**Kick-off memo: 600 W servo motor with brake and absolute encoder**

Our amplifier customers build robot joints and small machine axes. They now buy the matching motor elsewhere, and they want one that keeps its position, and holds the axis, when power goes off. We need an AC servo motor with a built-in holding brake and absolute encoder, to run down our own component lines at 20,000 a year. New tooling is acceptable where that volume repays it. Aim for a factory cost of 120 euros.

**Output**
- 600 W: 1.91 Nm continuous at 3,000 rpm, 6.69 Nm peak, 6,000 rpm top speed.
- Our amplifier is of the 200 V class and gives 4.2 A continuous and 14.9 A peak.
- Shaft loads: 245 N across, at the middle of the key, and 74 N along the shaft either way.

**Brake**
- Holds the rated torque with power off. It is not for stopping.
- Works on 24 V DC and must still release at 21.6 V with the motor hot.

**Encoder**
- 20 bits a turn. The turn count survives power loss, on the 3.6 V battery in our cable.

**Fit**
- Flange 60 mm square, four 5.5 mm holes on a 70 mm circle, pilot 50 h7 and 3 mm high.
- The M5 mounting screws go in from behind the flange.
- Shaft 14 h6, its tip 30 mm ahead of the mounting face, with a 5 x 5 x 14 key and an M5 thread 8 mm deep.
- Overall length up to 225 mm with the shaft. Height up to 80 mm, connectors and their caps included, cables not.
- Mass up to 2.7 kg, since a robot arm carries it.
- Power with brake on one plug, encoder on another.

**Surroundings**
- Air of 0 to 40 °C, at continuous rating on a 250 x 250 x 6 mm mounting plate.
- Housing and mated connectors to IP65. The shaft passage is exempt.

The designer's answer:

## What the numbers ask for

Stations are millimetres behind the mounting face. The 245 N acts at station -21. With bearing centres at 6.5 and 143, the front bearing carries 245 x 164 / 136.5 = 294 N and the rear one 49 N.

The amplifier fixes the winding from both sides. The rated torque must come from 4.2 A, so the motor needs at least 0.46 Nm/A. At 6,000 rpm its own voltage must stay under 200 V, which caps the same constant.

A 60 mm flange with screws entering from behind leaves a square body with its corners cut away. All the active parts must fit in a round bore inside that.

## Where the length goes

| Choice | Taken | Alternative | Why the alternative loses |
|---|---|---|---|
| Brake position | Between stator and rear bearing | Behind a rear bearing at about station 95 | The code disc would hang 60 mm past its bearing instead of 12, and the front bearing load rises to 321 N |
| Body | Two extruded frames between cast brackets | One die-cast housing | 1° of draft over 139 mm takes 2.4 mm a side; the wall is only 2.0 mm at the corners |
| Teeth and poles | 12 and 10 | 12 and 8 | Winding factor 0.866 against 0.933, so about 8% more current for the same torque |
| Stator core | Chain of twelve hinged segments | Closed ring, needle-wound | The needle needs a lane of about 2 mm in a slot 6 to 9 mm wide, and that space is copper |

The cost aim also speaks for the frames. Both are cut from one extrusion, 78.5 and 46 mm long, so one die serves two pieces.

## Torque from a 55 mm bore

The stack is 178 sheets of 0.35 mm, 62.3 mm long, with a 35.4 mm bore. Each tooth carries 34 turns of 0.63 mm wire, four coils in series to a phase. With an estimated 0.36 mWb a tooth, the constant is 1.5 x 5 x 136 x 0.36 mWb x 0.966 x √2 = 0.50 Nm/A.

- 1.91 Nm takes 3.8 A, or 3.9 A with the iron's drag. With 30 turns it would take 4.3 A, more than the amplifier gives.
- At 6,000 rpm the warm motor makes about 182 V between lines. Magnets at 0 °C are at least an eighth stronger, which takes it to about 205 V. The amplifier must then weaken the field until the motor is warm; whether it can is still to be asked. With 38 turns it would pass 200 V even when warm.
- At 14.9 A the iron saturates; I expect about 6.8 Nm, little above the target.

Twenty magnets sit in two rows offset by 3°, half the 6° cogging period. At 6,000 rpm each pulls outward with 0.0053 x 628² x 0.0155 = 32 N. Adhesive and a 0.15 mm glass band hold it: on 240 mm² that is 0.13 MPa, where hot epoxy bears several. Between band and stator 0.42 mm of air remains.

The stack is 55.09 mm across in a 55 mm bore. Over 90 K the aluminium outgrows the steel by about 0.06 mm, so 0.03 mm of grip is left, but none in a bore at the top of its H7 tolerance. Stacks and bores must therefore be paired by size. A tab in a groove also keeps the stack from turning: peak torque puts under 20 MPa on its flank, against about 170 MPa for 6063-T6.

Hot copper loses about 3 x 3.9² x 1.55 Ω = 71 W. On the memo's plate, in air of 40 °C, I estimate 110 °C at the frame, 122 °C in the winding and 100 °C at the encoder board. This calls for class F insulation and 125 °C chips.

## Holding the axis with power off

Six springs of 32 N press an armature on a lined disc, and the disc on a fixed plate. Two faces at 18.5 mm mean radius with friction 0.4 hold 2 x 0.4 x 191 x 0.0185 = 2.8 Nm. The rated torque holds down to a friction of 0.27.

The coil has 1,600 turns and 58 Ω: 10 W at 24 V. Hot and at 21.6 V, I estimate a pull of 315 N across the 0.2 mm gap. Three spacers, ground in grades, set that gap.

## Keeping glass off the read chip

For twenty bits I take an optical track. The reflective disc stands 0.2 mm from a chip that must lie within 0.4 mm of it. From 20 °C to running heat the housing grows about 0.33 mm and the rotor 0.16 mm, so the gap opens by 0.17 mm. A graded shim between shaft end and encoder hub sets the cold gap.

The rotor must not float either. A 6202 in the flange locates it, with a shim taking up the retaining ring's play. Behind the floating 6001, a nested wave washer still pushes with about 120 N when hot, against 74 N of thrust and 6 N of rotor weight.

## Counting turns with power off

The optical track knows only one turn. Two magnetic sensors on the encoder board therefore read the ring magnet in the encoder hub, and a small counter behind them adds up the turns. All three run on the 3.6 V battery.

On the axis the ring's field nearly cancels: about 3 mT are left, no more than such a sensor needs to switch. So the two sit 4 mm off the axis, where I work out 0.03 x 1.1 T = 33 mT. They stand a quarter turn apart, which also tells the direction.

## Pieces and how they are made

| Pieces | Material | Process | What it asks of the shape |
|---|---|---|---|
| Front flange, centre and rear brackets | A380 | Die-cast, then machined | 1° draft outside, about 2.5° on deep cores, 0.5 mm stock on turned faces |
| Stator and brake frames | 6063-T6 | Extruded, bored | One constant section with the bolt holes in it |
| Encoder cover, encoder base, end insulators | PBT-GF30 V0 | Injection moulded | Draft; a slide for the cover's top socket |
| Stator and rotor sheets | M270-35A | Stamped | One die each; half the rotor sheets are turned over |
| Shaft | C45 | Turned, milled, ground | Relief grooves beside ground seats |
| Collar, balance rings, brake hub, brake yoke | Sintered stainless steel, bronze, steel | Sintered, sized or ground | Straight pressing outlines |
| Armature, fixed plate | DC01 | Blanked, ground | Open notches at the rim |
| Brake disc | 304 core, phenolic lining | Stamped; hot-pressed | Notches that key the lining |
| Encoder hub | 6061-T6 | Turned | Disc seat cut last |
| Tie bolts, brake spacers | 23MnB4, C10C | Cold-headed | Plain round blanks |
| Gaskets, grommets | NBR, EPDM | Rubber moulded | Sealing bead; slits for the leads |
| Slot liners, lead channel, labels | PET film, faced with aramid paper on liners and channel | Die-cut; liners and channel folded | One thickness |
| Connector cap, brake springs | TPE, spring steel | Injection moulded; coiled | Parted at the rim; closed ends |
| Connection ring, encoder board | FR4 | Circuit board | Flat |

Bearings, magnets, code disc, read chip, turn sensors and their counter, sockets, keys, O-rings, wave washer and screws are bought.

## Leads and seals

Three phase leads leave the connection ring, pass a slit grommet in the centre bracket, and run in a film channel past the brake, where the two brake leads join them. All go round the inside of the cover as slack, so the cover can be laid open with its plugs still in. The earth lead has its own screw in the rear bracket.

O-rings close the four frame joints, and beaded gaskets the cover and both sockets. At the shaft a 19.5 mm collar turns in a 20.5 mm bore, without contact.

## Built up on the shaft

1. Press core and balance rings on the shaft; bond and band the magnets.
2. Press on the flange with its bearing, then the collar.
3. Wind the opened stator, close it, shrink on the frame and pot it.
4. Guide the stator over the rotor; add the centre bracket with the tested brake, and four tie bolts.
5. Fit brake hub, rear bearing, brake frame and rear bracket; clamp with three M4 screws.
6. Gauge, shim and fit the encoder, then close the cover.

For service, four screws open the encoder end. The brake is reached only with the encoder hub off, so work on it means setting the read gap again.

## Check against the memo

| Target | Verdict |
|---|---|
| 1.91 Nm, 600 W, 40 °C | To be tested; 3.9 A worked out |
| 6.69 Nm peak | To be tested; about 6.8 Nm expected |
| 6,000 rpm | Open: 182 V worked out warm, but about 205 V at 0 °C, which needs field weakening from the amplifier |
| 245 N and 74 N | Met by calculation: about 21 MPa of bending at the shaft's relief groove, or 85 MPa with peak torque and a notch factor of 3, against some 250 MPa for C45 in fatigue; at its widest room the washer still gives about 90 N against 80 N, a thin margin, so its least force must be agreed with the maker |
| Brake holds 1.91 Nm | Met by calculation: 2.8 Nm at friction 0.4 |
| Release at 21.6 V, hot | To be tested |
| 20 bits | To be tested with the chosen chip |
| Turn count kept without power | Met by calculation: 33 mT at two sensors that switch within 3 mT, with their counter on the 3.6 V battery |
| Air of 0 °C | To be tested; the read gap may close to about 0.08 mm |
| Flange, pilot and shaft sizes | Met: 60 mm square, 5.5 mm holes on 70 mm, pilot 49.99 x 3 mm; shaft 13.995 mm, tip at 30 mm, key 5 x 5 x 14, M5 8 mm deep |
| Screws from behind | Met: 0.75 mm round an 8.5 mm head |
| 225 mm long, 80 mm high | Met: 200.5 and 72.5 mm |
| 2.7 kg | Met: 2.4 kg |
| Separate plugs | Met: six-way and seven-way |
| IP65 without the shaft passage | To be tested |
| 20,000 a year | Not shown: the processes suit it, but station times on our lines have to be worked out |
| 120 euros | Not costed; the shared extrusion and single rotor sheet serve it. Piece cost and payback of the new tools must be reckoned before release |

Still open:
- The amplifier's field weakening has to be confirmed. Without it, a motor at 0 °C must stay below about 5,800 rpm until it is warm.
- The read gap may reach 0.39 mm hot, against 0.4 allowed. Measure it on the first samples; if it runs over, a thicker gap shim must make the cold gap smaller, though the 0.08 mm left at 0 °C allows only a few hundredths.
- The encoder's board connector is rated 105 °C and sits at about 100 °C, by estimate. If the samples run hotter, it must give way to a 125 °C type.

Trade-offs I accept:
- The braked shaft can rock about 1°, from play at the disc's hexagon and the armature's guides.
- The washer's push costs bearing life: about 21,000 h warm, at 3,000 rpm with both shaft loads.

design.py (build123d, millimetres) builds the pieces and their assembly, and ends with product, the parts list, where each made piece names the folder of its shop programs. Its other words: bodies: what moves as one, the first standing still; joins: how the copies of a body hold; joints: a tree, each at 0 in the pose drawn; after: joints that move first; flexible: thin and springy; stops: copies that meet at the end of a range; springs: their two ends; cables: drawn only; order: each copy with the way it comes from, and how far; show: about six seconds of the product at work; stands: false if it is held, hung or bolted down; mounted: what a wall, door or bench holds; part_of: the larger machine; in_place: wound, tied or threaded where it sits; carries: the load of its use; yearly: how many are made in a year; spec: the ratings, loads, sizes and flows of such a product; drives: what moves each axis; tools: tool points with their payload. Part 1 of 3:

FILE: design.py
"""AC servo motor, 600 W, 60 mm flange, with holding brake and absolute encoder.

The main pieces are built about their own Z axis, which is the motor's axis and points to the rear.
Names that end in _Z are stations behind the mounting face; angles are seen from the rear, 90 at the top.
"""
from functools import cache
from math import cos, radians, sin, sqrt, tan

from build123d import *


# ---- Flange and body
SIDE, FLANGE_T, FLANGE_R = 60, 6, 4.5
PILOT_D, PILOT_H = 49.99, 3  # 50 h7, as on all 60 mm servo flanges
MOUNT_R, MOUNT_HOLE = 35, 5.5  # four M5 bolts on a 70 mm circle
RECESS_D, RECESS_Z, GAP_D = 25, -1, 20.5
EDGE_BREAK = 0.3  # on the rim of the mounting face, its holes and the recess
RELIEF_R, ARM_R = 5, 1  # corner reliefs, concentric with the mounting holes; edges of the four faces
FRAME_SIDE, FRAME_RELIEF_R, FRAME_HOLE = 59.5, 5.5, 3.3
FRAME_Z, CENTRE_Z, TIE_SEAT_Z, BRAKE_FRAME_Z, REAR_Z, REAR_END_Z = 9.5, 88, 96.5, 102.5, 148.5, 155
COVER_SEAT_Z, END_Z = 165, 170.5
FRAME_L, CENTRE_L, BRAKE_FRAME_L, REAR_L = CENTRE_Z - FRAME_Z, BRAKE_FRAME_Z - CENTRE_Z, REAR_Z - BRAKE_FRAME_Z, REAR_END_Z - REAR_Z
TIE_R, TIE_ANGLE, TIE_POCKET_R = 31.5, 31, 3.1  # four tie bolts, whose threads open in the mounting face
TIE_L, TIE_SHANK, TIE_THREAD_L, TIE_HEAD, TIE_SOCKET = 95, 2.7, 12, (5.5, 3), (2.5, 1.6)  # M3 with an ISO 4762 head
TIE_ANGLES = [TIE_ANGLE + 90 * k for k in range(4)]
COVER_ANGLES = [90 - TIE_ANGLE + 90 * k for k in range(4)]
DIMPLE_X, DIMPLE_Z, DIMPLE_D = 8.2, 85.5, 1.2
LABEL_W, LABEL_L, LABEL_Z, FILM_T = 37, 8.5, 92.25, 0.1
PLATE_W, PLATE_L, PLATE_Z = 28, 50, 48  # rating plate
BORE_D, SPIGOT_D, SPIGOT_L = 55, 54.98, 3.5  # frame bore H7 and the spigots in it
LAND_D, REGISTER_L, GROOVE_W, GROOVE_R = 53.6, 4, 2.7, 28.1  # the extruded bore stays as the stack's shoulder; its groove clocks the stack
ORING_CORD, ORING_SEAT_D, ORING_SEAT_L = 1, 56.6, 1.3
STOCK, DRAFT, CORE_DRAFT, LEAD_IN = 0.5, 1, 2.5, 0.3
TAP_DRILL = {2.5: 2.05, 3: 2.5, 4: 3.3, 5: 4.2}
PITCH = {2: 0.4, 2.5: 0.45, 3: 0.5, 4: 0.7, 5: 0.8}
CLEAR = {2.5: 2.9, 3: 3.4, 4: 4.5}

# ---- Bearings: bore, outside, width, outside of the inner ring
FRONT_BEARING, FRONT_BEARING_Z = (15, 35, 11, 21.4), 1  # 6202
REAR_BEARING, REAR_BEARING_Z = (12, 28, 8, 17.1), 139  # 6001
CLIP_Z = FRONT_BEARING_Z + FRONT_BEARING[2]
CLIP_D, CLIP_T, CLIP_GROOVE = 37, 1.5, 1.6  # DIN 472 for a 35 bore
BEARING_SHIM = (34.8, 25, CLIP_GROOVE - CLIP_T)  # DIN 988 25 x 35; it fills the retaining ring's play, which keeps the code disc off the read chip
FRONT_BOSS_D, FRONT_BOSS_Z, FRONT_RELIEF_D, FLANGE_FLOOR_Z, FLANGE_ROOM_D = 41, 15, 30, 3.5, 51.4
RIBS, RIB_W, RIB_Z, ROOT_R = 6, 2.4, 10, 0.5
WAVE_Z, WAVE_H, WAVE_T, WAVE_D, WAVE_BORE = REAR_BEARING_Z + REAR_BEARING[2], 1.3, 0.9, 28.4, 22  # three nested turns hold the rotor forward against the rated thrust
WAVE_GROOVE_D, REAR_LEAD_IN = 28.8, 0.8  # the washer is captive in a groove behind the bearing's seat

# ---- Stator
SHEET, SHEETS = 0.35, 178
STACK_Z, STACK_L = 21, SHEET * SHEETS
TEETH, STATOR_BORE, STATOR_ANGLE, TAB_W, TAB_H = 12, 35.4, 243, 2.4, 0.4  # the first tooth carries the tab
STATOR_D = BORE_D + 0.09  # the frame is shrunk on, and still grips by 0.03 at 110 C
TOOTH_W, SHOE_U, YOKE_U, SLOT_BACK_R, SLOT_MOUTH, SLOT_R = 4, 18.6, 24.9, 25, 2.6, 0.4  # _U: along a tooth from the axis
SPLIT, TONGUE_H, HINGE_HOLE, HINGE_WEB = 0.02, 0.4, 0.7, 0.45  # sheared joints between the twelve segments, and the hinges that link them
HINGE_R = STATOR_D / 2 - HINGE_WEB - HINGE_HOLE / 2
PEG_R, PEG_HOLE, PEG_D, PEG_L = 25.1, 1.1, 1, 1.4
INSULATOR_R, INSULATOR_H, GUARD_T, GUARD_W, SADDLE_H, SADDLE_R = 25.8, 5.5, 0.9, (8, 5), 1.3, 0.6
LINER_T, LINER_LIP, LINER_SEAM, LINER_PROUD = 0.2, 1.6, 0.1, 0.7
COIL_GAP, TAIL_D, TAIL_R, TAIL_ANGLE, TAIL_L = 0.3, 0.65, 19.6, 7.5, 2.2
RING_Z, RING_D, RING_BORE, BOARD_T = STACK_Z + STACK_L + INSULATOR_H, 50.4, 36.6, 1.6
TAIL_HOLE, PHASE_HOLE, PHASE_SPREAD = 0.9, 1.2, 12
RESIN_BORE, RESIN_D, RESIN_TOP_D, RESIN_COVER = 35.8, 51.7, 51.2, 1.8

# ---- Rotor
POLES, ROW_OFFSET, CORE_D, CORE_BORE, CORE_RIB_W, CORE_RIB_H = 10, 3, 28, 16, 0.8, 0.6
CORE_KEY, CORE_KEYWAY, KEY_PLAY, KEY_GRIP = (5, 5, 56), 10.3, 0.1, 0.02  # DIN 6885 A; keys are tight in the shaft and free in what they drive
MAGNET_T, MAGNET_EDGE, MAGNET_ARC, GLUE, BAND_T = 3.1, 1.8, 32, 0.03, 0.15
MAGNET_R, ROW_L = CORE_D / 2 + GLUE + MAGNET_T, STACK_L / 2
MAGNET_L = ROW_L - 0.45  # a row that is one sheet short still takes its magnets
BALANCE_D, BALANCE_T, BALANCE_HOLE, BALANCE_HOLE_R = 33, 4, 3, 12.5
SHAFT_D, SHAFT_TIP_Z, TIP_THREAD, TIP_THREAD_L = 13.995, -30, 5, 8  # 14 h6, tapped M5
KEY, KEY_SEAT, KEY_Z, KEY_ANGLE = (5, 5, 14), 3, -21, 160  # DIN 6885 A
COLLAR_D, COLLAR_BORE, COLLAR_Z = 19.5, 14.98, -2
SHOULDER_D, NECK_D, PRESS, BEARING_PRESS, RELIEF_W, RELIEF_DEPTH = 19, 15.5, 0.02, 0.008, 0.8, 0.2
CORE_SEAT_Z, CORE_SEAT_END_Z = STACK_Z - BALANCE_T, STACK_Z + STACK_L + BALANCE_T + 0.5
STUB_D, STUB_Z, SHAFT_END_Z, STUB_THREAD_L = 8.015, 147.3, 151, 7.5

# ---- Brake
YOKE_Z, YOKE_D, YOKE_L, YOKE_BORE, YOKE_PLAY = 100, 51.9, 29, 17, 0.2
POLE_D, POCKET_D, POCKET_L, LEAD_SLOT, POTTING = 27.5, 38.6, 24.8, 4.8, 0.25
AIR_GAP, ARMATURE_T, DISC_T, FIXED_T, GRIND = 0.2, 3.8, 4, 2.3, 0.1
ARMATURE_SINK_D = 23  # countersink toward the disc, which clears the hub and its key
POLE_Z = YOKE_Z + YOKE_L
ARMATURE_Z = POLE_Z + AIR_GAP
DISC_Z = ARMATURE_Z + ARMATURE_T
FIXED_Z = DISC_Z + DISC_T
DISC_D, LINING_BORE, DISC_CORE_D, DISC_CORE_T, DISC_NOTCH, FIXED_D, FIXED_BORE = 40, 34, 38, 1.5, 3, 54, 33.6
BRAKE_R, SPACER_D, SPACER_BORE, SPACER_SEAT_D, SPACER_SEAT_L, GUIDE_PLAY = 23, 5, 3.2, 5.1, 1, 0.15
SPACER_L = SPACER_SEAT_L + AIR_GAP + ARMATURE_T + DISC_T  # ground in grades of 0.02, and chosen to give the air gap
SPACER_ANGLES = [45 + 120 * k for k in range(3)]
CLAMP_ANGLES = [a + 35 for a in SPACER_ANGLES]
SPRING_ANGLES = [a + side * 17 for a in SPACER_ANGLES for side in (-1, 1)]
SPRING_R, SPRING_D, SPRING_WIRE, SPRING_COILS, SPRING_FREE, SPRING_HOLE, SPRING_DEPTH = 22.5, 4.2, 0.8, 9, 13.9, 4.5, 11  # 32 N each
YOKE_SCREW_R, YOKE_THREAD_L, SCALLOP_R, NOTCH_R, NOTCH_SIDE = 22, 6.5, 2.3, 21, 5.8
CHANNEL_Z, CHANNEL_L, CHANNEL_W, CHANNEL_H, CHANNEL_PLAY = POLE_Z - 8, 22, 8.4, 5, 0.3
HUB_Z, HUB_L, HUB_BORE, HUB_AF, HUB_D, HUB_PLAY, HUB_LEAD_IN = DISC_Z + 0.3, 5.2, 14, 20, 22.4, 0.06, (0.7, 0.15, 30)
HUB_FLAT = (HUB_AF - HUB_PLAY) / 2
HUB_KEY, HUB_KEY_Z, HUB_KEY_SEAT, HUB_KEYWAY = (3, 3, 6), HUB_Z + 1.7, 1.8, 8.4

# ---- Brackets, inside
WEB_T, CENTRE_ROOM_D, CENTRE_HOLE, CLAMP_BOSS_D, CLAMP_BOSS_L = 3, 52.6, 17.5, 8, 3.5
DOWEL_D, DOWEL_HOLE, DOWEL_SLIP, DOWEL_L, DOWEL_DEPTH, REAR_DOWEL_DEPTH = 3, 2.99, 3.1, 8, 5, 4
REAR_ROOM_D, REAR_FLOOR_Z, REAR_BOSS_D, REAR_BOSS_Z, REAR_WALL_Z, REAR_HOLE, BASE_PILOT_D = 51.4, 149, 33, 138.5, 150.5, 14, 33
CLAMP_L, PAD_D, PAD_L, FINE_STOCK = 55, 6.5, 2.2, 0.3
LEAD_ANGLE, LEAD_D, BRAKE_LEAD_D, SIGNAL_D, LEAD_PITCH, LEAD_R, BRAKE_LEAD_R = 228, 1.5, 1.3, 0.8, 2.8, 23.6, 21.95
PHASE_ANGLES = [LEAD_ANGLE + k * PHASE_SPREAD for k in (-1, 0, 1)]
LEAD_BEND, LOOP_Z, LOOP_R, LOOP_PITCH, PHASE_SPLAY, BRAKE_SPLAY = 5.5, 161.8, 19.8, 1.6, (-48, -6, 18), (-38, -8, 24)
SIGNAL_LOOP_R, SIGNAL_LOOP_PITCH, EARTH_LOOP_R = 20.5, 0.85, 23.6
FRONT_WINDOW, REAR_WINDOW = (LEAD_R, 9.2, 3.4), (22.6, 10, 4.6)  # radius, length, width
GROMMET_HEAD, GROMMET_SQUEEZE, GROMMET_SLIT = 1, 0.15, 0.7
EARTH_R, EARTH_ANGLE, EARTH_Z, LUG_ANGLE, LUG_T, LUG_H, LOCK_WASHER = 22.5, 264, REAR_FLOOR_Z + 0.5, 247.5, 0.8, 5, (6, 3.2, 0.4)

# ---- Encoder
CODE_D, CODE_BORE, CODE_T, TRACK_R = 30, 12.1, 1, 13
CODE_HUB_Z, CODE_HUB_D, CODE_FLANGE_D, CODE_FLANGE_T, CODE_WEB, CODE_SPIGOT_L = 147.8, 12, 20, 1.5, 1.3, 0.6
GAP_SHIM = (7.85, 4, 0.5)  # DIN 988 4 x 8, between the shaft's end and the hub; its grade sets the read gap
CODE_WEB_Z = SHAFT_END_Z + GAP_SHIM[2]
COUNT_D, COUNT_BORE, COUNT_T, COUNT_SEAT_D, COUNT_Z = 10, 6.5, 1, 10.1, 153.8
BASE_WALL, BASE_PLAY, EAR_R, EAR_W, EAR_T, POST_R, POST_D, PILOT_HOLE = 1.9, 0.08, 21.7, 6, 2, 19, 4.6, 1.8
EAR_ANGLES, POST_ANGLES = (110, 290), (170, 350)
PIN_R, PIN_D, PIN_HOLE, PIN_ANGLES = 17.4, 1.35, 1.4, (55, 265)  # two pins of the base locate the board
BOARD_Z, BOARD_D, BOARD_HOLE, BOARD_FLAT, FLAT_ANGLE = 157, 44, 2.4, 19.3, 232
READER, READER_ANGLE, READ_GAP = (5, 5, 0.9), 90, 0.2  # the gap from chip to disc is set cold, and opens as the motor warms
TURN_SENSOR, TURN_R, TURN_ANGLES, TURN_COUNTER = (1.5, 1.5, 0.5), 4, (0, 90), (3, 3, 0.85)  # off the axis, where the ring magnet's field nearly cancels
CODE_Z = BOARD_Z - READER[2] - READ_GAP - CODE_T
COUNT_SEAT_L = CODE_Z + CODE_SPIGOT_L - COUNT_Z
HEADER, PLUG, PLUG_DEPTH, HEADER_Y, SIGNAL_PITCH, SIGNALS = (12, 4.1, 4.25), (10, 5.7, 3), 3.2, -10, 1.25, 7  # JST GH

# ---- Cover and sockets
GASKET_T, BEAD_H, BEAD_W, BEAD_INSET = 0.8, 0.2, 0.7, 0.1  # the screws press the bead flat
COVER_STOP_D, SOCKET_STOP_D, STOP_PLAY = 4.2, 3.8, 0.2  # rings that pass through the gaskets and carry the screws' load
COVER_PILOT_D, COVER_PILOT_L, GASKET_GRIP = 4.3, 1, 0.1  # the cover's rings also hold its gasket and locate it in the rear bracket
COVER_Z = REAR_END_Z + GASKET_T
COVER_L, COVER_SIDE, COVER_NOTCH = END_Z - COVER_Z, 59.7, (22.5, 11.3)
COVER_WALL, COVER_BOSS_R, COVER_SCREW = 2, 3.2, 2.5
COVER_ROOT_R, COVER_CORNER_R = COVER_WALL / 2, 1.5  # inside corners: where walls meet a roof or floor, and where they meet each other
POWER_X, POWER_Z, POWER_LAND, POWER_FLANGE = -8.4, 163, (20, 13), (20.6, 13.6, 1.6)  # the flange is 0.4 a side tight in the cap
POWER_SHROUD, POWER_SCREW, POWER_POST = (10, 10.4, 6), 7.4, (7, 3.9)
POWER_WINDOW, POWER_PITCH, POWER_ROW, POWER_TAIL_Y, CONTACT_D, EARTH_LEADS = (9, 8.8), 2.7, 4.4, 24.5, 1, 1
POWER_PLUG, POWER_PLUG_Y, BLADE = (8.6, 8.4, 5), SIDE / 2 - 2, (6, 0.8, 4)
SIGNAL_Y, SIGNAL_Z, SIGNAL_FLANGE, SIGNAL_SHROUD, SIGNAL_SCREW, SIGNAL_POST = 4, 165.5, (26, 12, 1.6), (12.6, 6, 2.6), 10, (9.6, 3.9)
SIGNAL_WINDOW, SIGNAL_WELL, SIGNAL_TAIL_Z, SIGNAL_PIN = (13.4, 6.8), 3, 161.8, 0.6
SOCKET_CORNER, SOCKET_BOSS_D, SOCKET_BOSS_L, SOCKET_RIB_W = 2.4, 4.4, 5.6, (7, 4.1)  # the wider rib runs into the cover's corner
LOCK_THREAD, LOCK_POST_D, LOCK_POST_H = 2, 3.2, 4  # two M2 threads in each socket, for the screws of its cable plug
CAP_ROWS = [(0, 21.8, 14.8, 3), (1.2, 21.8, 14.8, 3), (2.4, 21.7, 14.7, 3), (3.7, 21.3, 14.3, 3), (5.1, 20.1, 13.7, 3), (6.5, 18.9, 13.2, 3), (8, 18.5, 12.9, 3)]  # height, width, depth, corner
CAP_H, CAP_WALL, CAP_SKIRT, CAP_EDGE, NIB_D, NIB_H = 9.4, 1, 0.6, 1.3, 9.6, 2.9

UP = (Align.CENTER, Align.CENTER, Align.MIN)
DOWN = (Align.CENTER, Align.CENTER, Align.MAX)


# ---- Shared sketches and features
def polar(r, angle):
    return r * cos(radians(angle)), r * sin(radians(angle))


def circle_of(r, angles, z=0):
    return [Pos(*polar(r, a), z) for a in angles]


def slope(angle, length):
    return tan(radians(angle)) * length


def half_section(points, rounded=(), radius=0.8):
    """A face of (radius, z) points to revolve about Z; the corners listed are rounded."""
    with BuildSketch(Plane.XZ) as section:
        Polygon(*points, align=None)
        if rounded:
            fillet([section.vertices().sort_by_distance((*points[k], 0))[0] for k in rounded], radius)
    return section.sketch


def body_outline(z=0, side=SIDE, relief=RELIEF_R, edge=ARM_R):
    """The square with its four corners cut back for the mounting bolts."""
    arm = MOUNT_R / sqrt(2) - relief
    with BuildSketch(Plane.XY.offset(z)) as outline:
        Rectangle(side, side)
        with GridLocations(2 * arm + SIDE, 2 * arm + SIDE, 2, 2):
            RectangleRounded(SIDE, SIDE, relief, mode=Mode.SUBTRACT)
        fillet([v for v in outline.vertices() if max(abs(v.X), abs(v.Y)) > side / 2 - 0.01], edge)
    return outline.sketch


def corner_notches(z, corner, radius, mirrored=False):
    """Four recesses, one in an edge of each face, that reach in to the point corner."""
    with BuildSketch(Plane.XY.offset(z)) as notches:
        for k in range(4):
            x, y = corner[::-1] if mirrored else corner
            with Locations(Rot(0, 0, 90 * k) * Pos(x + SIDE / 6, y + SIDE / 6)):
                RectangleRounded(SIDE / 3, SIDE / 3, radius)
    return notches.sketch


def window_outline(window, z, grow=0, longer=0):
    r, length, width = window
    with BuildSketch(Plane.XY.offset(z)) as outline:
        with Locations(polar(r, LEAD_ANGLE)):
            SlotOverall(length + 2 * grow + 2 * longer, width + 2 * grow, rotation=LEAD_ANGLE + 90)
    return outline.sketch


def drilled_depth(d, thread):
    return thread + 4 * PITCH[d]


@cache
def blind_thread(d, thread):
    """A tapped hole below z = 0, with the rest of its drilled hole."""
    r, deep = TAP_DRILL[d] / 2, drilled_depth(d, thread)
    with BuildPart() as hole:
        revolve(half_section([(0, 0), (d / 2, 0), (d / 2, -thread), (r, -thread), (r, -deep), (0, -deep - slope(31, r))]), Axis.Z)
    return hole.part


def spigot_cut(face, way):
    """What the lathe takes off for a shoulder at face and a spigot that points along way."""
    r, far = SPIGOT_D / 2, face + way * SPIGOT_L
    return half_section([(SIDE, face), (r, face), (r, far - way * LEAD_IN), (r - LEAD_IN, far), (SIDE, far)])


def ring(outside, bore, length):
    with BuildPart() as part:
        Cylinder(outside / 2, length, align=UP)
        Cylinder(bore / 2, length, align=UP, mode=Mode.SUBTRACT)
    return part.part


def bush_section(outside, bore, length):
    """A ring with a lead-in at both ends of its bore."""
    r = bore / 2
    return half_section([(r + LEAD_IN, 0), (outside / 2, 0), (outside / 2, length), (r + LEAD_IN, length), (r, length - LEAD_IN), (r, LEAD_IN)])


# ---- Housing
@cache
def front_flange_casting():
    spigot, bore, end = SPIGOT_D / 2 + STOCK, FRONT_BEARING[1] / 2 - STOCK, FRAME_Z + SPIGOT_L
    room, boss, gap = FLANGE_ROOM_D / 2, FRONT_BOSS_D / 2, GAP_D / 2 - STOCK
    with BuildPart() as casting:
        with BuildSketch():
            RectangleRounded(SIDE, SIDE, FLANGE_R)
        plate = casting.pending_faces[0]
        extrude(amount=FLANGE_T, taper=DRAFT)
        fillet([e for e in casting.faces().sort_by(Axis.Z)[-1].edges()], ARM_R)
        extrude(plate, amount=-STOCK, taper=DRAFT)
        extrude(body_outline(), amount=FRAME_Z + STOCK, taper=DRAFT)
        revolve(half_section([(0, -PILOT_H), (PILOT_D / 2 + STOCK - 0.1, -PILOT_H), (PILOT_D / 2 + STOCK, 0), (spigot, FRAME_Z), (spigot - 0.15, end),
                              (boss, end), (boss, FRONT_BOSS_Z), (0, FRONT_BOSS_Z)]), Axis.Z)
        # room round the bearing boss
        lean = slope(CORE_DRAFT, end - FLANGE_FLOOR_Z)
        revolve(half_section([(boss + lean, FLANGE_FLOOR_Z), (room - lean, FLANGE_FLOOR_Z), (room, end), (room, FRONT_BOSS_Z), (boss - 0.2, FRONT_BOSS_Z)], rounded=(0, 1)), Axis.Z, mode=Mode.SUBTRACT)
        with BuildSketch(Plane.XY.offset(FLANGE_FLOOR_Z - 0.5)):
            with PolarLocations((room + boss) / 2, RIBS):
                Rectangle(room - boss + 2, RIB_W)
        extrude(amount=RIB_Z - FLANGE_FLOOR_Z, taper=CORE_DRAFT)
        fillet([e for e in casting.edges(Select.NEW) if (e @ 0.5).Z < RIB_Z - 1], ROOT_R)
        # cored bore and recess
        lip = FRONT_BEARING_Z
        revolve(half_section([(0, -PILOT_H), (RECESS_D / 2 - 0.3, -PILOT_H), (RECESS_D / 2 - STOCK, RECESS_Z - STOCK), (gap, RECESS_Z - STOCK), (gap - 0.1, 0), (gap, lip + STOCK),
                              (bore - 0.3, lip + STOCK), (bore + 0.25, FRONT_BOSS_Z), (0, FRONT_BOSS_Z)], rounded=(6,)), Axis.Z, mode=Mode.SUBTRACT)
    return casting.part


@cache
def make_front_flange():
    pilot, seat = PILOT_D / 2, FRONT_BEARING[1] / 2
    with BuildPart() as flange:
        add(front_flange_casting())
        revolve(half_section([(SIDE, 0), (pilot, 0), (pilot, LEAD_IN - PILOT_H), (pilot - LEAD_IN, -PILOT_H), (SIDE, -PILOT_H)]), Axis.Z, mode=Mode.SUBTRACT)
        revolve(spigot_cut(FRAME_Z, 1), Axis.Z, mode=Mode.SUBTRACT)
        revolve(half_section([(0, -PILOT_H), (RECESS_D / 2 + EDGE_BREAK, -PILOT_H), (RECESS_D / 2, EDGE_BREAK - PILOT_H), (RECESS_D / 2, RECESS_Z), (GAP_D / 2, RECESS_Z),
                              (GAP_D / 2, FRONT_BEARING_Z - STOCK), (FRONT_RELIEF_D / 2, FRONT_BEARING_Z - STOCK), (FRONT_RELIEF_D / 2, FRONT_BEARING_Z), (seat, FRONT_BEARING_Z),
                              (seat, FRONT_BOSS_Z - LEAD_IN), (seat + LEAD_IN, FRONT_BOSS_Z), (0, FRONT_BOSS_Z)]), Axis.Z, mode=Mode.SUBTRACT)
        with Locations((0, 0, CLIP_Z)):
            Cylinder(CLIP_D / 2, CLIP_GROOVE, align=UP, mode=Mode.SUBTRACT)
        with PolarLocations(MOUNT_R, 4, 45):
            Hole(MOUNT_HOLE / 2)
        face = flange.faces().filter_by(Plane.XY).filter_by_position(Axis.Z, -0.1, 0.1)[0]
        chamfer([e for e in face.edges() if (e @ 0.5).length > pilot + 1], EDGE_BREAK)
        with Locations(*circle_of(TIE_R, TIE_ANGLES)):
            Hole(3 / 2)
    return flange.part


def frame_section():
    """The extrusion that both frames are cut from."""
    with BuildSketch() as section:
        add(body_outline(0, FRAME_SIDE, FRAME_RELIEF_R))
        Circle(LAND_D / 2, mode=Mode.SUBTRACT)
        with Locations(Rot(0, 0, STATOR_ANGLE) * Pos(GROOVE_R, 0)):
            RectangleRounded(4, GROOVE_W, 0.3, align=(Align.MAX, Align.CENTER), mode=Mode.SUBTRACT)
        with Locations(*circle_of(TIE_R, TIE_ANGLES)):
            Circle(FRAME_HOLE / 2, mode=Mode.SUBTRACT)
    return section.sketch


def frame_bore(face, way, depth):
    """(radius, z) of a bore that runs in along way from the end at face, with the O-ring's seat at its mouth."""
    r, seat, step = BORE_D / 2, ORING_SEAT_D / 2, ORING_SEAT_L
    return [(x, face + way * z) for x, z in [(seat + LEAD_IN, 0), (seat, LEAD_IN), (seat, step), (r + 0.2, step), (r, step + 0.2), (r, depth)]]


STATOR_FRAME_BORES = [frame_bore(FRAME_L, -1, CENTRE_Z - STACK_Z), frame_bore(0, 1, REGISTER_L)]
BRAKE_FRAME_BORES = [frame_bore(BRAKE_FRAME_L, -1, BRAKE_FRAME_L - ORING_SEAT_L), frame_bore(0, 1, SPIGOT_L)]


def turned_room(points):
    return half_section([(0, points[0][1]), *points, (0, points[-1][1])])


@cache
def make_stator_frame():
    with BuildPart() as frame:
        extrude(frame_section(), amount=FRAME_L)
        for bore in STATOR_FRAME_BORES:
            revolve(turned_room(bore), Axis.Z, mode=Mode.SUBTRACT)
        with Locations(*(Pos(x, FRAME_SIDE / 2, DIMPLE_Z - FRAME_Z) * Rot(90, 0, 0) for x in (-DIMPLE_X, DIMPLE_X))):
            Cone(DIMPLE_D / 2, 0, DIMPLE_D / 2, align=UP, mode=Mode.SUBTRACT)
    return frame.part


@cache
def make_brake_frame():
    with BuildPart() as frame:
        extrude(frame_section(), amount=BRAKE_FRAME_L)
        for bore in BRAKE_FRAME_BORES:
            revolve(turned_room(bore), Axis.Z, mode=Mode.SUBTRACT)
        with Locations(*circle_of(TIE_R, COVER_ANGLES[3:])):
            Cylinder(DOWEL_SLIP / 2, DOWEL_DEPTH, align=UP, mode=Mode.SUBTRACT)
    return frame.part


@cache
def centre_bracket_casting():
    parting, table = TIE_SEAT_Z - CENTRE_Z, YOKE_Z - CENTRE_Z
    spigot, room, web, end = SPIGOT_D / 2 + STOCK, CENTRE_ROOM_D / 2, table - WEB_T, CENTRE_L + SPIGOT_L
    with BuildPart() as casting:
        extrude(body_outline(parting), amount=CENTRE_L + STOCK - parting, taper=DRAFT)
        extrude(body_outline(parting), amount=-parting - STOCK, taper=DRAFT)
        # pockets for the heads of the tie bolts
        extrude(corner_notches(parting, [v - TIE_POCKET_R for v in polar(TIE_R, TIE_ANGLE)], TIE_POCKET_R), amount=CENTRE_L, taper=-DRAFT, mode=Mode.SUBTRACT)
        revolve(half_section([(0, -SPIGOT_L), (spigot - 0.15, -SPIGOT_L), (spigot, 0), (spigot, CENTRE_L), (spigot - 0.2, end), (0, end)]), Axis.Z)
        revolve(half_section([(0, -SPIGOT_L), (room, -SPIGOT_L), (room - slope(CORE_DRAFT, web + SPIGOT_L), web), (CENTRE_HOLE / 2 + 0.25, web), (CENTRE_HOLE / 2, table + STOCK),
                              (YOKE_D / 2 - STOCK, table + STOCK), (YOKE_D / 2 - STOCK + slope(CORE_DRAFT, end - table), end), (0, end)], rounded=(2,), radius=0.5), Axis.Z, mode=Mode.SUBTRACT)
        with Locations(*circle_of(BRAKE_R, CLAMP_ANGLES, web)):
            Cone(CLAMP_BOSS_D / 2 - slope(CORE_DRAFT, CLAMP_BOSS_L), CLAMP_BOSS_D / 2, CLAMP_BOSS_L, align=DOWN)
        extrude(window_outline(FRONT_WINDOW, table + STOCK), amount=-WEB_T - STOCK - 1, taper=-CORE_DRAFT, mode=Mode.SUBTRACT)
    return casting.part


@cache
def make_centre_bracket():
    table, rim = YOKE_Z - CENTRE_Z, CENTRE_L + SPIGOT_L
    with BuildPart() as bracket:
        add(centre_bracket_casting())
        revolve(spigot_cut(0, -1), Axis.Z, mode=Mode.SUBTRACT)
        revolve(spigot_cut(CENTRE_L, 1), Axis.Z, mode=Mode.SUBTRACT)
        pilot = (YOKE_D + YOKE_PLAY) / 2
        revolve(half_section([(0, table), (pilot, table), (pilot, rim - LEAD_IN), (pilot + LEAD_IN, rim), (0, rim)]), Axis.Z, mode=Mode.SUBTRACT)
        with Locations(*circle_of(TIE_R, TIE_ANGLES), *circle_of(YOKE_SCREW_R, SPACER_ANGLES)):
            Hole(CLEAR[3] / 2)
        with Locations(*circle_of(BRAKE_R, CLAMP_ANGLES)):
            Hole(4 / 2)
        with Locations(*circle_of(TIE_R, COVER_ANGLES[2:3], CENTRE_L)):
            Cylinder(DOWEL_HOLE / 2, DOWEL_DEPTH, align=DOWN, mode=Mode.SUBTRACT)
    return bracket.part


@cache
def rear_bracket_casting():
    spigot, room, boss, seat = SPIGOT_D / 2 + STOCK, REAR_ROOM_D / 2, REAR_BOSS_D / 2, REAR_BEARING[1] / 2 - STOCK
    mouth, floor, wall, pilot = REAR_BOSS_Z - REAR_Z, WAVE_Z + WAVE_H - REAR_Z - STOCK, REAR_WALL_Z - REAR_Z, BASE_PILOT_D / 2 + FINE_STOCK
    web = REAR_FLOOR_Z - REAR_Z
    with BuildPart() as casting:
        extrude(body_outline(), amount=REAR_L, taper=DRAFT)
        extrude(body_outline(), amount=-STOCK, taper=DRAFT)
        revolve(half_section([(0, mouth), (boss - 0.3, mouth), (boss, -SPIGOT_L), (spigot - 0.15, -SPIGOT_L), (spigot, 0), (0, 0)], rounded=(2,)), Axis.Z)
        revolve(half_section([(0, mouth), (seat + 0.2, mouth), (seat - 0.2, floor), (REAR_HOLE / 2, floor), (REAR_HOLE / 2 + 0.2, wall), (pilot - 0.1, wall), (pilot, web),
                              (room - 0.4, web), (room, REAR_L), (0, REAR_L)], rounded=(2,), radius=0.5), Axis.Z, mode=Mode.SUBTRACT)
        # pads under the screws of the encoder base and the earth lug
        with Locations(*circle_of(EAR_R, EAR_ANGLES, -SPIGOT_L), *circle_of(EARTH_R, [EARTH_ANGLE], -SPIGOT_L)):
            Cone(PAD_D / 2 - 0.2, PAD_D / 2, PAD_L, align=DOWN)
        # room for the heads of the three clamp screws, and for the earth screw's washer
        with Locations(*circle_of(BRAKE_R, CLAMP_ANGLES, web), *circle_of(EARTH_R, [EARTH_ANGLE], web)):
            Cone(CLAMP_BOSS_D / 2 - 0.15, CLAMP_BOSS_D / 2 + 0.15, REAR_L - web, align=UP, mode=Mode.SUBTRACT)
        with Locations(*circle_of(EARTH_R, [EARTH_ANGLE], web)):
            Cone(PAD_D / 2, PAD_D / 2 - 0.1, EARTH_Z + FINE_STOCK - REAR_FLOOR_Z, align=UP)
        extrude(window_outline(REAR_WINDOW, web), amount=-SPIGOT_L - web, taper=-CORE_DRAFT, mode=Mode.SUBTRACT)
    return casting.part


@cache
def make_rear_bracket():
    seat, mouth, floor = REAR_BEARING[1] / 2, REAR_BOSS_Z - REAR_Z, WAVE_Z + WAVE_H - REAR_Z
    with BuildPart() as bracket:
        add(rear_bracket_casting())
        revolve(spigot_cut(0, -1), Axis.Z, mode=Mode.SUBTRACT)
        revolve(turned_room([(seat + REAR_LEAD_IN, mouth), (seat, mouth + REAR_LEAD_IN), (seat, floor - WAVE_H), (WAVE_GROOVE_D / 2, floor - WAVE_H), (WAVE_GROOVE_D / 2, floor)]), Axis.Z, mode=Mode.SUBTRACT)
        # pilot of the encoder base, and bare seat of the earth lug
        with Locations((0, 0, REAR_FLOOR_Z - REAR_Z)):
            add(ring(BASE_PILOT_D + 4 * FINE_STOCK, BASE_PILOT_D, REAR_L), mode=Mode.SUBTRACT)
        with Locations(*circle_of(EARTH_R, [EARTH_ANGLE], EARTH_Z - REAR_Z)):
            Cylinder(PAD_D / 2, REAR_L, align=UP, mode=Mode.SUBTRACT)
        with Locations(*circle_of(TIE_R, COVER_ANGLES, REAR_L)):
            Cylinder(COVER_PILOT_D / 2, COVER_PILOT_L, align=DOWN, mode=Mode.SUBTRACT)
        with Locations(*circle_of(TIE_R, TIE_ANGLES[2:3])):
            Cylinder(DOWEL_HOLE / 2, REAR_DOWEL_DEPTH, align=UP, mode=Mode.SUBTRACT)
        with Locations(*circle_of(BRAKE_R, CLAMP_ANGLES)):
            Hole(CLEAR[4] / 2)
        with Locations(*circle_of(TIE_R, COVER_ANGLES)):
            Hole(COVER_SCREW / 2)
        with Locations(*circle_of(EAR_R, EAR_ANGLES), *circle_of(EARTH_R, [EARTH_ANGLE])):
            Hole(3 / 2)
    return bracket.part


def tie_bolt_profile():
    """(radius, z) of the headed blank, whose shank has the thread's pitch diameter."""
    r, (head, high) = TIE_SHANK / 2, TIE_HEAD
    return [(0, -TIE_L), (r - 0.2, -TIE_L), (r, 0.35 - TIE_L), (r, -0.15), (r + 0.15, 0), (head / 2, 0), (head / 2, high - LEAD_IN), (head / 2 - LEAD_IN, high), (0, high)]


@cache
def make_tie_bolt():
    with BuildPart() as bolt:
        revolve(half_section(tie_bolt_profile()), Axis.Z)
        revolve(half_section([(0, -TIE_L), (TIE_SHANK / 2 - 0.2, -TIE_L), (3 / 2, 0.35 - TIE_L), (3 / 2, TIE_THREAD_L - TIE_L), (0, TIE_THREAD_L - TIE_L)]), Axis.Z)
        with BuildSketch(Plane.XY.offset(TIE_HEAD[1])):
            RegularPolygon(TIE_SOCKET[0] / 2, 6, major_radius=False)
        extrude(amount=-TIE_SOCKET[1], mode=Mode.SUBTRACT)
    return bolt.part


def cover_room_outline(deep=False):
    """The inside of the cover, with all corners rounded: near the rim it passes the screw bosses, further in the screw recesses."""
    corner, radius = ([v - COVER_WALL for v in COVER_NOTCH], COVER_BOSS_R + COVER_WALL) if deep else ([v - COVER_BOSS_R for v in polar(TIE_R, TIE_ANGLE)], COVER_BOSS_R)
    with BuildSketch() as room:
        add(body_outline(0, COVER_SIDE - 2 * COVER_WALL, RELIEF_R + COVER_WALL))
        add(corner_notches(0, corner, radius, mirrored=True), mode=Mode.SUBTRACT)
        offset(amount=-COVER_CORNER_R)
        offset(amount=COVER_CORNER_R)
    return room.sketch


@cache
def cover_room():
    roof, pad, step = COVER_L - COVER_WALL, SIGNAL_Z - COVER_Z, COVER_SEAT_Z - COVER_Z - COVER_WALL
    with BuildPart() as room:
        for deep, height in ((False, step), (True, roof)):
            extrude(cover_room_outline(deep), amount=height, taper=DRAFT)
            fillet(room.faces().sort_by(Axis.Z)[-1].edges(), COVER_ROOT_R)
        # wall round the sunk encoder socket, and its two bosses
        with BuildSketch(Plane.XY.offset(pad - COVER_WALL)):
            with Locations((0, SIGNAL_Y)):
                RectangleRounded(SIGNAL_FLANGE[0] + 1.4 + 2 * COVER_WALL, SIGNAL_FLANGE[1] + 1.4 + 2 * COVER_WALL, 1 + COVER_WALL)
        extrude(amount=COVER_L, taper=-DRAFT, mode=Mode.SUBTRACT)
        fillet(room.edges(Select.NEW), COVER_ROOT_R)
        with Locations(*((x, SIGNAL_Y, pad) for x in (-SIGNAL_SCREW, SIGNAL_SCREW))):
            Cone(SOCKET_BOSS_D / 2 - 0.1, SOCKET_BOSS_D / 2, SOCKET_BOSS_L, align=DOWN, mode=Mode.SUBTRACT)
        fillet(room.edges(Select.NEW), ROOT_R)
        # ribs for the screws of the power socket
        rib_end = POWER_Z - COVER_Z - SOCKET_BOSS_D / 2
        with BuildSketch(Plane.XY.offset(rib_end)):
            for side, width in zip((-1, 1), SOCKET_RIB_W):
                with Locations((POWER_X + side * (POWER_SCREW + (width - min(SOCKET_RIB_W)) / 2), SIDE / 2)):
                    RectangleRounded(width, 2 * SOCKET_BOSS_L, 1)
        extrude(amount=COVER_L, taper=-DRAFT / 2, mode=Mode.SUBTRACT)
        fillet([e for e in room.edges(Select.NEW) if (e @ 0.5).Z > rib_end + ROOT_R], ROOT_R)
    return room.part


@cache
def cover_top_openings():
    """Window and screw holes of the power socket."""
    with BuildPart() as openings:
        top = Plane((POWER_X, SIDE / 2, POWER_Z - COVER_Z), x_dir=(1, 0, 0), z_dir=(0, -1, 0))
        with BuildSketch(top):
            RectangleRounded(*POWER_WINDOW, 1)
        extrude(amount=COVER_WALL + 1, taper=DRAFT)
        with BuildSketch(top.offset(-GASKET_T)):
            with GridLocations(2 * POWER_SCREW, 1, 2, 1):
                Circle(PILOT_HOLE / 2)
        extrude(amount=GASKET_T + SOCKET_BOSS_L - 1, taper=DRAFT / 2)
    return openings.part


@cache
def cover_pilot():
    r, bore, length = COVER_STOP_D / 2, CLEAR[COVER_SCREW] / 2 - 0.1, GASKET_T + COVER_PILOT_L
    with BuildPart() as pilot:
        revolve(half_section([(bore, 0), (r - 0.2, 0), (r, 2 * LEAD_IN), (r, length), (bore, length)]), Axis.Z)
    return pilot.part


def cover_recess(outline, root):
    """A pocket in the cover's rear face, with draft and a rounded root."""
    with BuildPart() as recess:
        extrude(outline, amount=COVER_L, taper=-DRAFT)
        fillet([e for floor in recess.faces().group_by(Axis.Z)[0] for e in floor.edges()], root)
    return recess.part


@cache
def make_encoder_cover():
    seat, pad = COVER_SEAT_Z - COVER_Z, SIGNAL_Z - COVER_Z
    with BuildPart() as cover:
        extrude(body_outline(0, COVER_SIDE, RELIEF_R + 0.2), amount=COVER_L, taper=DRAFT)
        # level pad under the power socket
        with Locations((POWER_X, SIDE / 2 - 0.5, 0)):
            Box(POWER_LAND[0], 1, POWER_Z - COVER_Z + POWER_LAND[1] / 2, align=UP)
        with Locations(*(Pos(POWER_X + x, SIDE / 2, POWER_Z - COVER_Z) * Rot(-90, 0, 0) for x in (-POWER_SCREW, POWER_SCREW))):
            Cylinder(SOCKET_STOP_D / 2, GASKET_T, align=UP)
        with Locations(*circle_of(TIE_R, COVER_ANGLES, -GASKET_T - COVER_PILOT_L)):
            add(cover_pilot())
        add(cover_recess(corner_notches(seat, COVER_NOTCH, COVER_BOSS_R, mirrored=True), COVER_ROOT_R), mode=Mode.SUBTRACT)
        add(cover_room(), mode=Mode.SUBTRACT)
        add(cover_top_openings(), mode=Mode.SUBTRACT)
        with Locations(*circle_of(TIE_R, COVER_ANGLES)):
            Cone(CLEAR[COVER_SCREW] / 2 - 0.1, CLEAR[COVER_SCREW] / 2, seat, align=UP, mode=Mode.SUBTRACT)
        # pocket, window and screw holes of the encoder socket
        floor = Plane.XY.offset(pad).shift_origin((0, SIGNAL_Y, pad))
        with BuildSketch(floor, mode=Mode.PRIVATE) as pocket:
            RectangleRounded(SIGNAL_FLANGE[0] + 1.4, SIGNAL_FLANGE[1] + 1.4, 1)
        add(cover_recess(pocket.sketch, ROOT_R), mode=Mode.SUBTRACT)
        with BuildSketch(floor):
            RectangleRounded(*SIGNAL_WINDOW, 1)
        extrude(amount=-COVER_WALL, taper=DRAFT, mode=Mode.SUBTRACT)
        with Locations(*((x, SIGNAL_Y, pad) for x in (-SIGNAL_SCREW, SIGNAL_SCREW))):
            Cylinder(SOCKET_STOP_D / 2, GASKET_T, align=UP)
        with BuildSketch(floor.offset(GASKET_T)):
            with GridLocations(2 * SIGNAL_SCREW, 1, 2, 1):
                Circle(PILOT_HOLE / 2)
        extrude(amount=1 - GASKET_T - SOCKET_BOSS_L, taper=DRAFT / 2, mode=Mode.SUBTRACT)
    return cover.part


@cache
def make_cover_gasket():
    with BuildPart() as gasket:
        with BuildSketch():
            add(body_outline(0, COVER_SIDE - 0.1, RELIEF_R + 0.25))
            add(cover_room_outline(), mode=Mode.SUBTRACT)
            with Locations(*circle_of(TIE_R, COVER_ANGLES)):
                Circle((COVER_STOP_D - GASKET_GRIP) / 2, mode=Mode.SUBTRACT)
        extrude(amount=GASKET_T)
        with BuildSketch():
            add(offset(cover_room_outline(), BEAD_INSET + BEAD_W, mode=Mode.PRIVATE))
            add(offset(cover_room_outline(), BEAD_INSET, mode=Mode.PRIVATE), mode=Mode.SUBTRACT)
        extrude(amount=GASKET_T + BEAD_H)
    return gasket.part


def pad_gasket(flange, window, screw):
    with BuildPart() as gasket:
        with BuildSketch():
            RectangleRounded(*flange[:2], SOCKET_CORNER)
            RectangleRounded(*window, 1, mode=Mode.SUBTRACT)
            with GridLocations(2 * screw, 1, 2, 1):
                Circle((SOCKET_STOP_D + STOP_PLAY) / 2, mode=Mode.SUBTRACT)
        extrude(amount=GASKET_T)
        with BuildSketch():
            for grow, mode in ((BEAD_INSET + BEAD_W, Mode.ADD), (BEAD_INSET, Mode.SUBTRACT)):
                RectangleRounded(window[0] + 2 * grow, window[1] + 2 * grow, 1 + grow, mode=mode)
        extrude(amount=GASKET_T + BEAD_H)
    return gasket.part


@cache
def make_power_gasket():
    return pad_gasket(POWER_LAND, POWER_WINDOW, POWER_SCREW)


@cache
def make_signal_gasket():
    return pad_gasket(SIGNAL_FLANGE, SIGNAL_WINDOW, SIGNAL_SCREW)


def cap_body(wall):
    """The cap's skin, or with a wall the room inside it."""
    _, width, depth, corner = CAP_ROWS[-1]
    crown = [(CAP_H - wall - CAP_EDGE * (1 - sin(radians(a))), width - 2 * CAP_EDGE * (1 - cos(radians(a))), depth - 2 * CAP_EDGE * (1 - cos(radians(a))), corner) for a in (35, 65, 90)]
    rows = [*CAP_ROWS[:-1], (CAP_H - wall, width, depth, corner)] if wall else CAP_ROWS + crown
    with BuildPart() as body:
        for h, w, d, r in rows:
            with BuildSketch(Plane.XY.offset(h)):
                RectangleRounded(w - 2 * wall, d - 2 * wall, r - wall)
        loft()
    return body.part


@cache
def cap_skin():
    with BuildPart() as skin:
        add(cap_body(0))
        with BuildSketch(Plane.XZ):
            with BuildLine():
                nib = Spline((NIB_D / 2, CAP_H), (NIB_D / 4, CAP_H + 0.45 * NIB_H), (0, CAP_H + NIB_H), tangents=((-1, 0.3), (-1, 0)))
                Polyline(nib @ 1, (0, CAP_H - 0.5), (NIB_D / 2, CAP_H - 0.5), nib @ 0)
            make_face()
        revolve(axis=Axis.Z)
    return skin.part


@cache
def cap_room():
    with BuildPart() as room:
        add(cap_body(CAP_WALL))
        with Locations((0, 0, CAP_H - CAP_WALL)):
            Cone(NIB_D / 2 - 1, 0.6, NIB_H - 0.6, align=UP)
    return room.part


@cache
def make_connector_cap():
    with BuildPart() as cap:
        add(cap_skin())
        add(cap_room(), mode=Mode.SUBTRACT)
    return cap.part


def film(width, length):
    with BuildPart() as sheet:
        with BuildSketch():
            RectangleRounded(width, length, 0.5)
        extrude(amount=FILM_T)
    return sheet.part


@cache
def make_label_strip():
    return film(LABEL_W, LABEL_L)


@cache
def make_rating_plate():
    return film(PLATE_W, PLATE_L)


# ---- Stator
HALF_PITCH = 180 / TEETH


def in_slot(u, v):
    """A point given along and across a tooth, seen from the middle of the next slot."""
    a = radians(HALF_PITCH)
    return u * cos(a) + v * sin(a), v * cos(a) - u * sin(a)


HALF_SLOT = [(SHOE_U, TOOTH_W / 2), (YOKE_U, TOOTH_W / 2), polar(SLOT_BACK_R, HALF_PITCH), (SHOE_U, slope(HALF_PITCH, SHOE_U))]  # beside one flank, out to the middle of the slot
TOOTH_ANGLES = [STATOR_ANGLE + 2 * HALF_PITCH * k for k in range(TEETH)]


def slot_outline():
    root, corner, back, middle = (in_slot(*point) for point in HALF_SLOT)
    with BuildSketch() as slot:
        Polygon(root, corner, back, (corner[0], -corner[1]), (root[0], -root[1]), middle, align=None)
        fillet([v for v in slot.vertices() if abs(v.Y) > 0.1], SLOT_R)
    return slot.sketch


def stator_rim():
    with BuildSketch() as rim:
        Circle(STATOR_D / 2)
        with Locations((STATOR_D / 2 + TAB_H, 0)):
            RectangleRounded(2, TAB_W, 0.2, align=(Align.MAX, Align.CENTER))
    return rim.sketch


JOINT_FOOT = HINGE_R - HINGE_HOLE / 2
JOINT_LINE = [(SLOT_BACK_R - 0.2, 0), (SLOT_BACK_R + 0.1, 0), ((SLOT_BACK_R + JOINT_FOOT) / 2, TONGUE_H), (JOINT_FOOT - 0.1, 0), (JOINT_FOOT + 0.1, 0)]  # a tongue in its groove, from slot to hinge hole

@cache
def make_stator_lamination():
    """A chain of twelve segments on eleven hinges. Its stack opens out straight for winding, and closes at the twelfth joint."""
    with BuildPart() as lamination:
        with BuildSketch():
            add(stator_rim())
            Circle(STATOR_BORE / 2, mode=Mode.SUBTRACT)
            with PolarLocations(0, TEETH, HALF_PITCH):
                add(slot_outline(), mode=Mode.SUBTRACT)
            with PolarLocations(SHOE_U, TEETH, HALF_PITCH):
                Rectangle(4, SLOT_MOUTH, mode=Mode.SUBTRACT)
            with PolarLocations(PEG_R, TEETH):
                Circle(PEG_HOLE / 2, mode=Mode.SUBTRACT)
            with PolarLocations(HINGE_R, TEETH - 1, HALF_PITCH, 360 - 2 * HALF_PITCH):
                Circle(HINGE_HOLE / 2, mode=Mode.SUBTRACT)
            with PolarLocations(HINGE_R + 1, 1, -HALF_PITCH):
                SlotCenterToCenter(2, HINGE_HOLE, mode=Mode.SUBTRACT)
            with PolarLocations(0, TEETH, HALF_PITCH):
                Polygon(*((x, y - SPLIT / 2) for x, y in JOINT_LINE), *((x, y + SPLIT / 2) for x, y in reversed(JOINT_LINE)), align=None, mode=Mode.SUBTRACT)
        extrude(amount=SHEET)
    return lamination.part


@cache
def make_slot_liner():
    """A sleeve round one side of a coil. Its two flaps are folded over after winding, and meet in the middle of the slot."""
    with BuildSketch() as outside:
        Polygon(*HALF_SLOT, align=None)
        fillet(outside.vertices(), SLOT_R)
    with BuildPart() as liner:
        with BuildSketch():
            add(outside.sketch)
            offset(outside.sketch, -LINER_T, mode=Mode.SUBTRACT)
            with Locations(Pos(HALF_SLOT[3]) * Rot(0, 0, HALF_PITCH) * Pos(LINER_LIP, 0)):
                Rectangle(LINER_SEAM, 4 * LINER_T, align=(Align.MIN, Align.CENTER), mode=Mode.SUBTRACT)
        extrude(amount=STACK_L / 2 + LINER_PROUD, both=True)
    return liner.part


@cache
def make_end_insulator():
    """One for each end of each tooth: a saddle between two guards, with a peg in the tooth's root."""
    with BuildPart() as insulator:
        with BuildSketch(Plane.YZ.offset(SHOE_U - GUARD_T / 2)) as saddle:
            Trapezoid(TOOTH_W, SADDLE_H, 89, align=(Align.CENTER, Align.MIN))
            fillet(saddle.vertices().group_by(Axis.Y)[-1], SADDLE_R)
        extrude(amount=YOKE_U - SHOE_U + GUARD_T)
        with BuildSketch():
            for u, width in zip((SHOE_U - GUARD_T / 2, YOKE_U + GUARD_T / 2), GUARD_W):
                with Locations((u, 0)):
                    Rectangle(GUARD_T, width)
            Circle(INSULATOR_R - 0.02, mode=Mode.INTERSECT)
        extrude(amount=INSULATOR_H, taper=DRAFT / 2)
        with Locations((PEG_R, 0)):
            Cone(PEG_D / 2 - 0.05, PEG_D / 2, PEG_L, align=DOWN)
    return insulator.part


@cache
def coil_outside():
    inside, span, high = TOOTH_W + 2 * LINER_T, STACK_L + 2 * SADDLE_H, INSULATOR_H - COIL_GAP
    build = slope(HALF_PITCH, YOKE_U) - LINER_T / cos(radians(HALF_PITCH)) - inside / 2
    back = [(u - COIL_GAP, v) for u, v in HALF_SLOT[1:3]] + [(SHOE_U + COIL_GAP, HALF_SLOT[2][1])]
    with BuildPart() as coil:
        with BuildSketch(Plane((YOKE_U, 0, STACK_L / 2), x_dir=(0, 1, 0), z_dir=(-1, 0, 0))):
            RectangleRounded(inside + 2 * build, span + 2 * build, SADDLE_R + build)
        extrude(amount=YOKE_U - SHOE_U, taper=HALF_PITCH)
        with BuildSketch(Plane.XY.offset(-high)):
            Polygon(*back, *((u, -v) for u, v in reversed(back)), align=None)
        extrude(amount=STACK_L + 2 * high, mode=Mode.INTERSECT)
        with Locations(*circle_of(TAIL_R, (-TAIL_ANGLE, TAIL_ANGLE), STACK_L + SADDLE_H)):
            Cylinder(TAIL_D / 2, INSULATOR_H - SADDLE_H + TAIL_L, align=UP)
    return coil.part


@cache
def make_coil():
    """34 turns of 0.63 mm wire in layers of 8, 7, 7, 7, 4 and 1, with both ends led to the rear. Neighbours are wound opposite ways round."""
    with BuildPart() as coil:
        add(coil_outside())
        with BuildSketch(Plane.YZ):
            with Locations((0, STACK_L / 2)):
                RectangleRounded(TOOTH_W + 2 * LINER_T, STACK_L + 2 * SADDLE_H, SADDLE_R)
        extrude(amount=YOKE_U, mode=Mode.SUBTRACT)
    return coil.part


@cache
def make_stator_resin():
    """Vacuum potting: it soaks the coils, shuts the slot mouths, and buries the connection ring with all its joints."""
    bore, level = RESIN_BORE / 2, RING_Z - STACK_Z
    top, slot_room = level + BOARD_T + RESIN_COVER, offset(slot_outline(), LINER_T / 4)
    with BuildPart() as resin:
        with BuildSketch():
            with PolarLocations(SHOE_U, TEETH, STATOR_ANGLE + HALF_PITCH):
                Rectangle(2, SLOT_MOUTH)
            Circle(bore, mode=Mode.SUBTRACT)
        extrude(amount=STACK_L)
        with Locations((0, 0, -INSULATOR_H)):
            add(ring(LAND_D, RESIN_BORE, INSULATOR_H))
        revolve(half_section([(bore, STACK_L), (RESIN_D / 2, STACK_L), (RESIN_D / 2, level), (RESIN_TOP_D / 2, top), (bore, top)]), Axis.Z)
        with BuildSketch(Plane.XY.offset(-LINER_PROUD)):
            with PolarLocations(0, TEETH, STATOR_ANGLE + HALF_PITCH):
                add(slot_room)
        extrude(amount=STACK_L + 2 * LINER_PROUD, mode=Mode.SUBTRACT)
        for piece in (coil_outside(), make_end_insulator().moved(Pos(0, 0, STACK_L)), make_end_insulator().moved(Rot(180, 0, 0))):
            add([piece.transformed(rotate=(0, 0, angle)) for angle in TOOTH_ANGLES], mode=Mode.SUBTRACT)
        with Locations((0, 0, level)):
            add(ring(RING_D, RING_BORE, BOARD_T), mode=Mode.SUBTRACT)
        with Locations(*circle_of(LEAD_R, PHASE_ANGLES, level + BOARD_T)):
            Cylinder(LEAD_D / 2 + 0.2, RESIN_COVER, align=UP, mode=Mode.SUBTRACT)
    return resin.part


def tail_places():
    """Start and end of each coil, on the connection ring."""
    return [[polar(TAIL_R, angle + side * TAIL_ANGLE) for side in (-1, 1)] for angle in TOOTH_ANGLES]


@cache
def make_connection_ring():
    """It lies wholly outside the rotor's radius."""
    with BuildPart() as board:
        add(ring(RING_D, RING_BORE, BOARD_T))
        with Locations(*(place for coil in tail_places() for place in coil)):
            Hole(TAIL_HOLE / 2)
        with Locations(*circle_of(LEAD_R, PHASE_ANGLES)):
            Hole(PHASE_HOLE / 2)
    return board.part


def lead_place(r, along):
    """A lead's place in the channel, at radius r and along it from its middle."""
    return tuple(Vector(r, along).rotate(Axis.Z, LEAD_ANGLE))[:2]


PHASE_PLACES = [lead_place(LEAD_R, k * LEAD_PITCH) for k in (-1, 0, 1)]
BRAKE_PLACES = [lead_place(BRAKE_LEAD_R, k * LEAD_PITCH / 2) for k in (-1, 1)]


def grommet(window, wall, holes):
    """Each hole is slit to the rim, so the grommet clips on to leads that are already in place."""
    with BuildPart() as plug:
        extrude(window_outline(window, 0, longer=0.8), amount=GROMMET_HEAD)
        extrude(window_outline(window, 0, grow=GROMMET_SQUEEZE), amount=-wall)
        for places, d, slit in holes:
            with Locations(*places):
                Hole(d / 2)
                Box(window[2], GROMMET_SLIT, 3 * wall, rotation=(0, 0, LEAD_ANGLE + slit), align=(Align.MIN, Align.CENTER, Align.CENTER), mode=Mode.SUBTRACT)
    return plug.part


@cache
def make_front_grommet():
    return grommet(FRONT_WINDOW, WEB_T, [(PHASE_PLACES, LEAD_D, 0)])


@cache
def make_rear_grommet():
    return grommet(REAR_WINDOW, REAR_FLOOR_Z - REAR_Z + SPIGOT_L, [(PHASE_PLACES, LEAD_D, 0), (BRAKE_PLACES, BRAKE_LEAD_D, 180)])


# ---- Rotor
def shaft_steps():
    """Diameter and rear end of each step, from the tip."""
    return [(SHAFT_D, COLLAR_Z), (FRONT_BEARING[0] + BEARING_PRESS, CLIP_Z), (SHOULDER_D, CORE_SEAT_Z), (CORE_BORE + PRESS, CORE_SEAT_END_Z),
            (NECK_D, HUB_Z), (HUB_BORE + PRESS, REAR_BEARING_Z), (REAR_BEARING[0] + BEARING_PRESS, STUB_Z), (STUB_D, SHAFT_END_Z)]


def shaft_profile(steps):
    """(radius, z) from tip to end, with a lead-in on every outer corner."""
    points = [(steps[0][0] / 2 - 0.5, SHAFT_TIP_Z), (steps[0][0] / 2, SHAFT_TIP_Z + 0.5)]
    for (d, z), (following, _) in zip(steps, steps[1:]):
        step = abs(d - following) / 2
        edge = min(LEAD_IN, step - 0.45)
        if step < 0.55:
            points += [(d / 2, z), (following / 2, z + 0.5)] if following > d else [(d / 2, z - 0.5), (following / 2, z)]
        elif following > d:
            points += [(d / 2, z), (following / 2 - edge, z), (following / 2, z + edge)]
        else:
            points += [(d / 2, z - edge), (d / 2 - edge, z), (following / 2, z)]
    return points + [(steps[-1][0] / 2, SHAFT_END_Z - LEAD_IN), (steps[-1][0] / 2 - LEAD_IN, SHAFT_END_Z)]


RELIEFS = [(FRONT_BEARING[0], CLIP_Z - RELIEF_W), (CORE_BORE, CORE_SEAT_Z), (HUB_BORE, HUB_Z), (REAR_BEARING[0], REAR_BEARING_Z)]  # journal, front edge
KEY_SEATS = [(KEY, SHAFT_D / 2 - KEY_SEAT, KEY_Z), (CORE_KEY, CORE_BORE / 2 - KEY_SEAT, STACK_Z + ROW_L),
             (HUB_KEY, HUB_BORE / 2 - HUB_KEY_SEAT, HUB_KEY_Z)]  # key, floor, middle


@cache
def make_shaft():
    with BuildPart() as shaft:
        revolve(half_section([(0, SHAFT_TIP_Z), *shaft_profile(shaft_steps()), (0, SHAFT_END_Z)]), Axis.Z)
        for d, z in RELIEFS:
            with Locations((0, 0, z)):
                add(ring(SHOULDER_D, d - 2 * RELIEF_DEPTH, RELIEF_W), mode=Mode.SUBTRACT)
        for (width, height, length), floor, z in KEY_SEATS:
            with BuildSketch(Plane.YZ.offset(floor)):
                with Locations((0, z)):
                    SlotOverall(length, width - KEY_GRIP, rotation=90)
            extrude(amount=height, mode=Mode.SUBTRACT)
        with Locations(Pos(0, 0, SHAFT_TIP_Z) * Rot(180, 0, 0)):
            add(blind_thread(TIP_THREAD, TIP_THREAD_L), mode=Mode.SUBTRACT)
            Cone(0, TIP_THREAD / 2 + 0.3, TIP_THREAD / 2 + 0.3, align=DOWN, mode=Mode.SUBTRACT)
        with Locations((0, 0, SHAFT_END_Z)):
            add(blind_thread(3, STUB_THREAD_L), mode=Mode.SUBTRACT)
    return shaft.part


@cache
def make_shaft_collar():
    with BuildPart() as collar:
        revolve(bush_section(COLLAR_D, COLLAR_BORE, FRONT_BEARING_Z - COLLAR_Z), Axis.Z)
    return collar.part


def core_keyway():
    with BuildSketch() as keyway:
        with Locations((CORE_KEYWAY, 0)):
            RectangleRounded(CORE_KEY[1], CORE_KEY[0] + KEY_PLAY, 0.3, align=(Align.MAX, Align.CENTER))
    return keyway.sketch
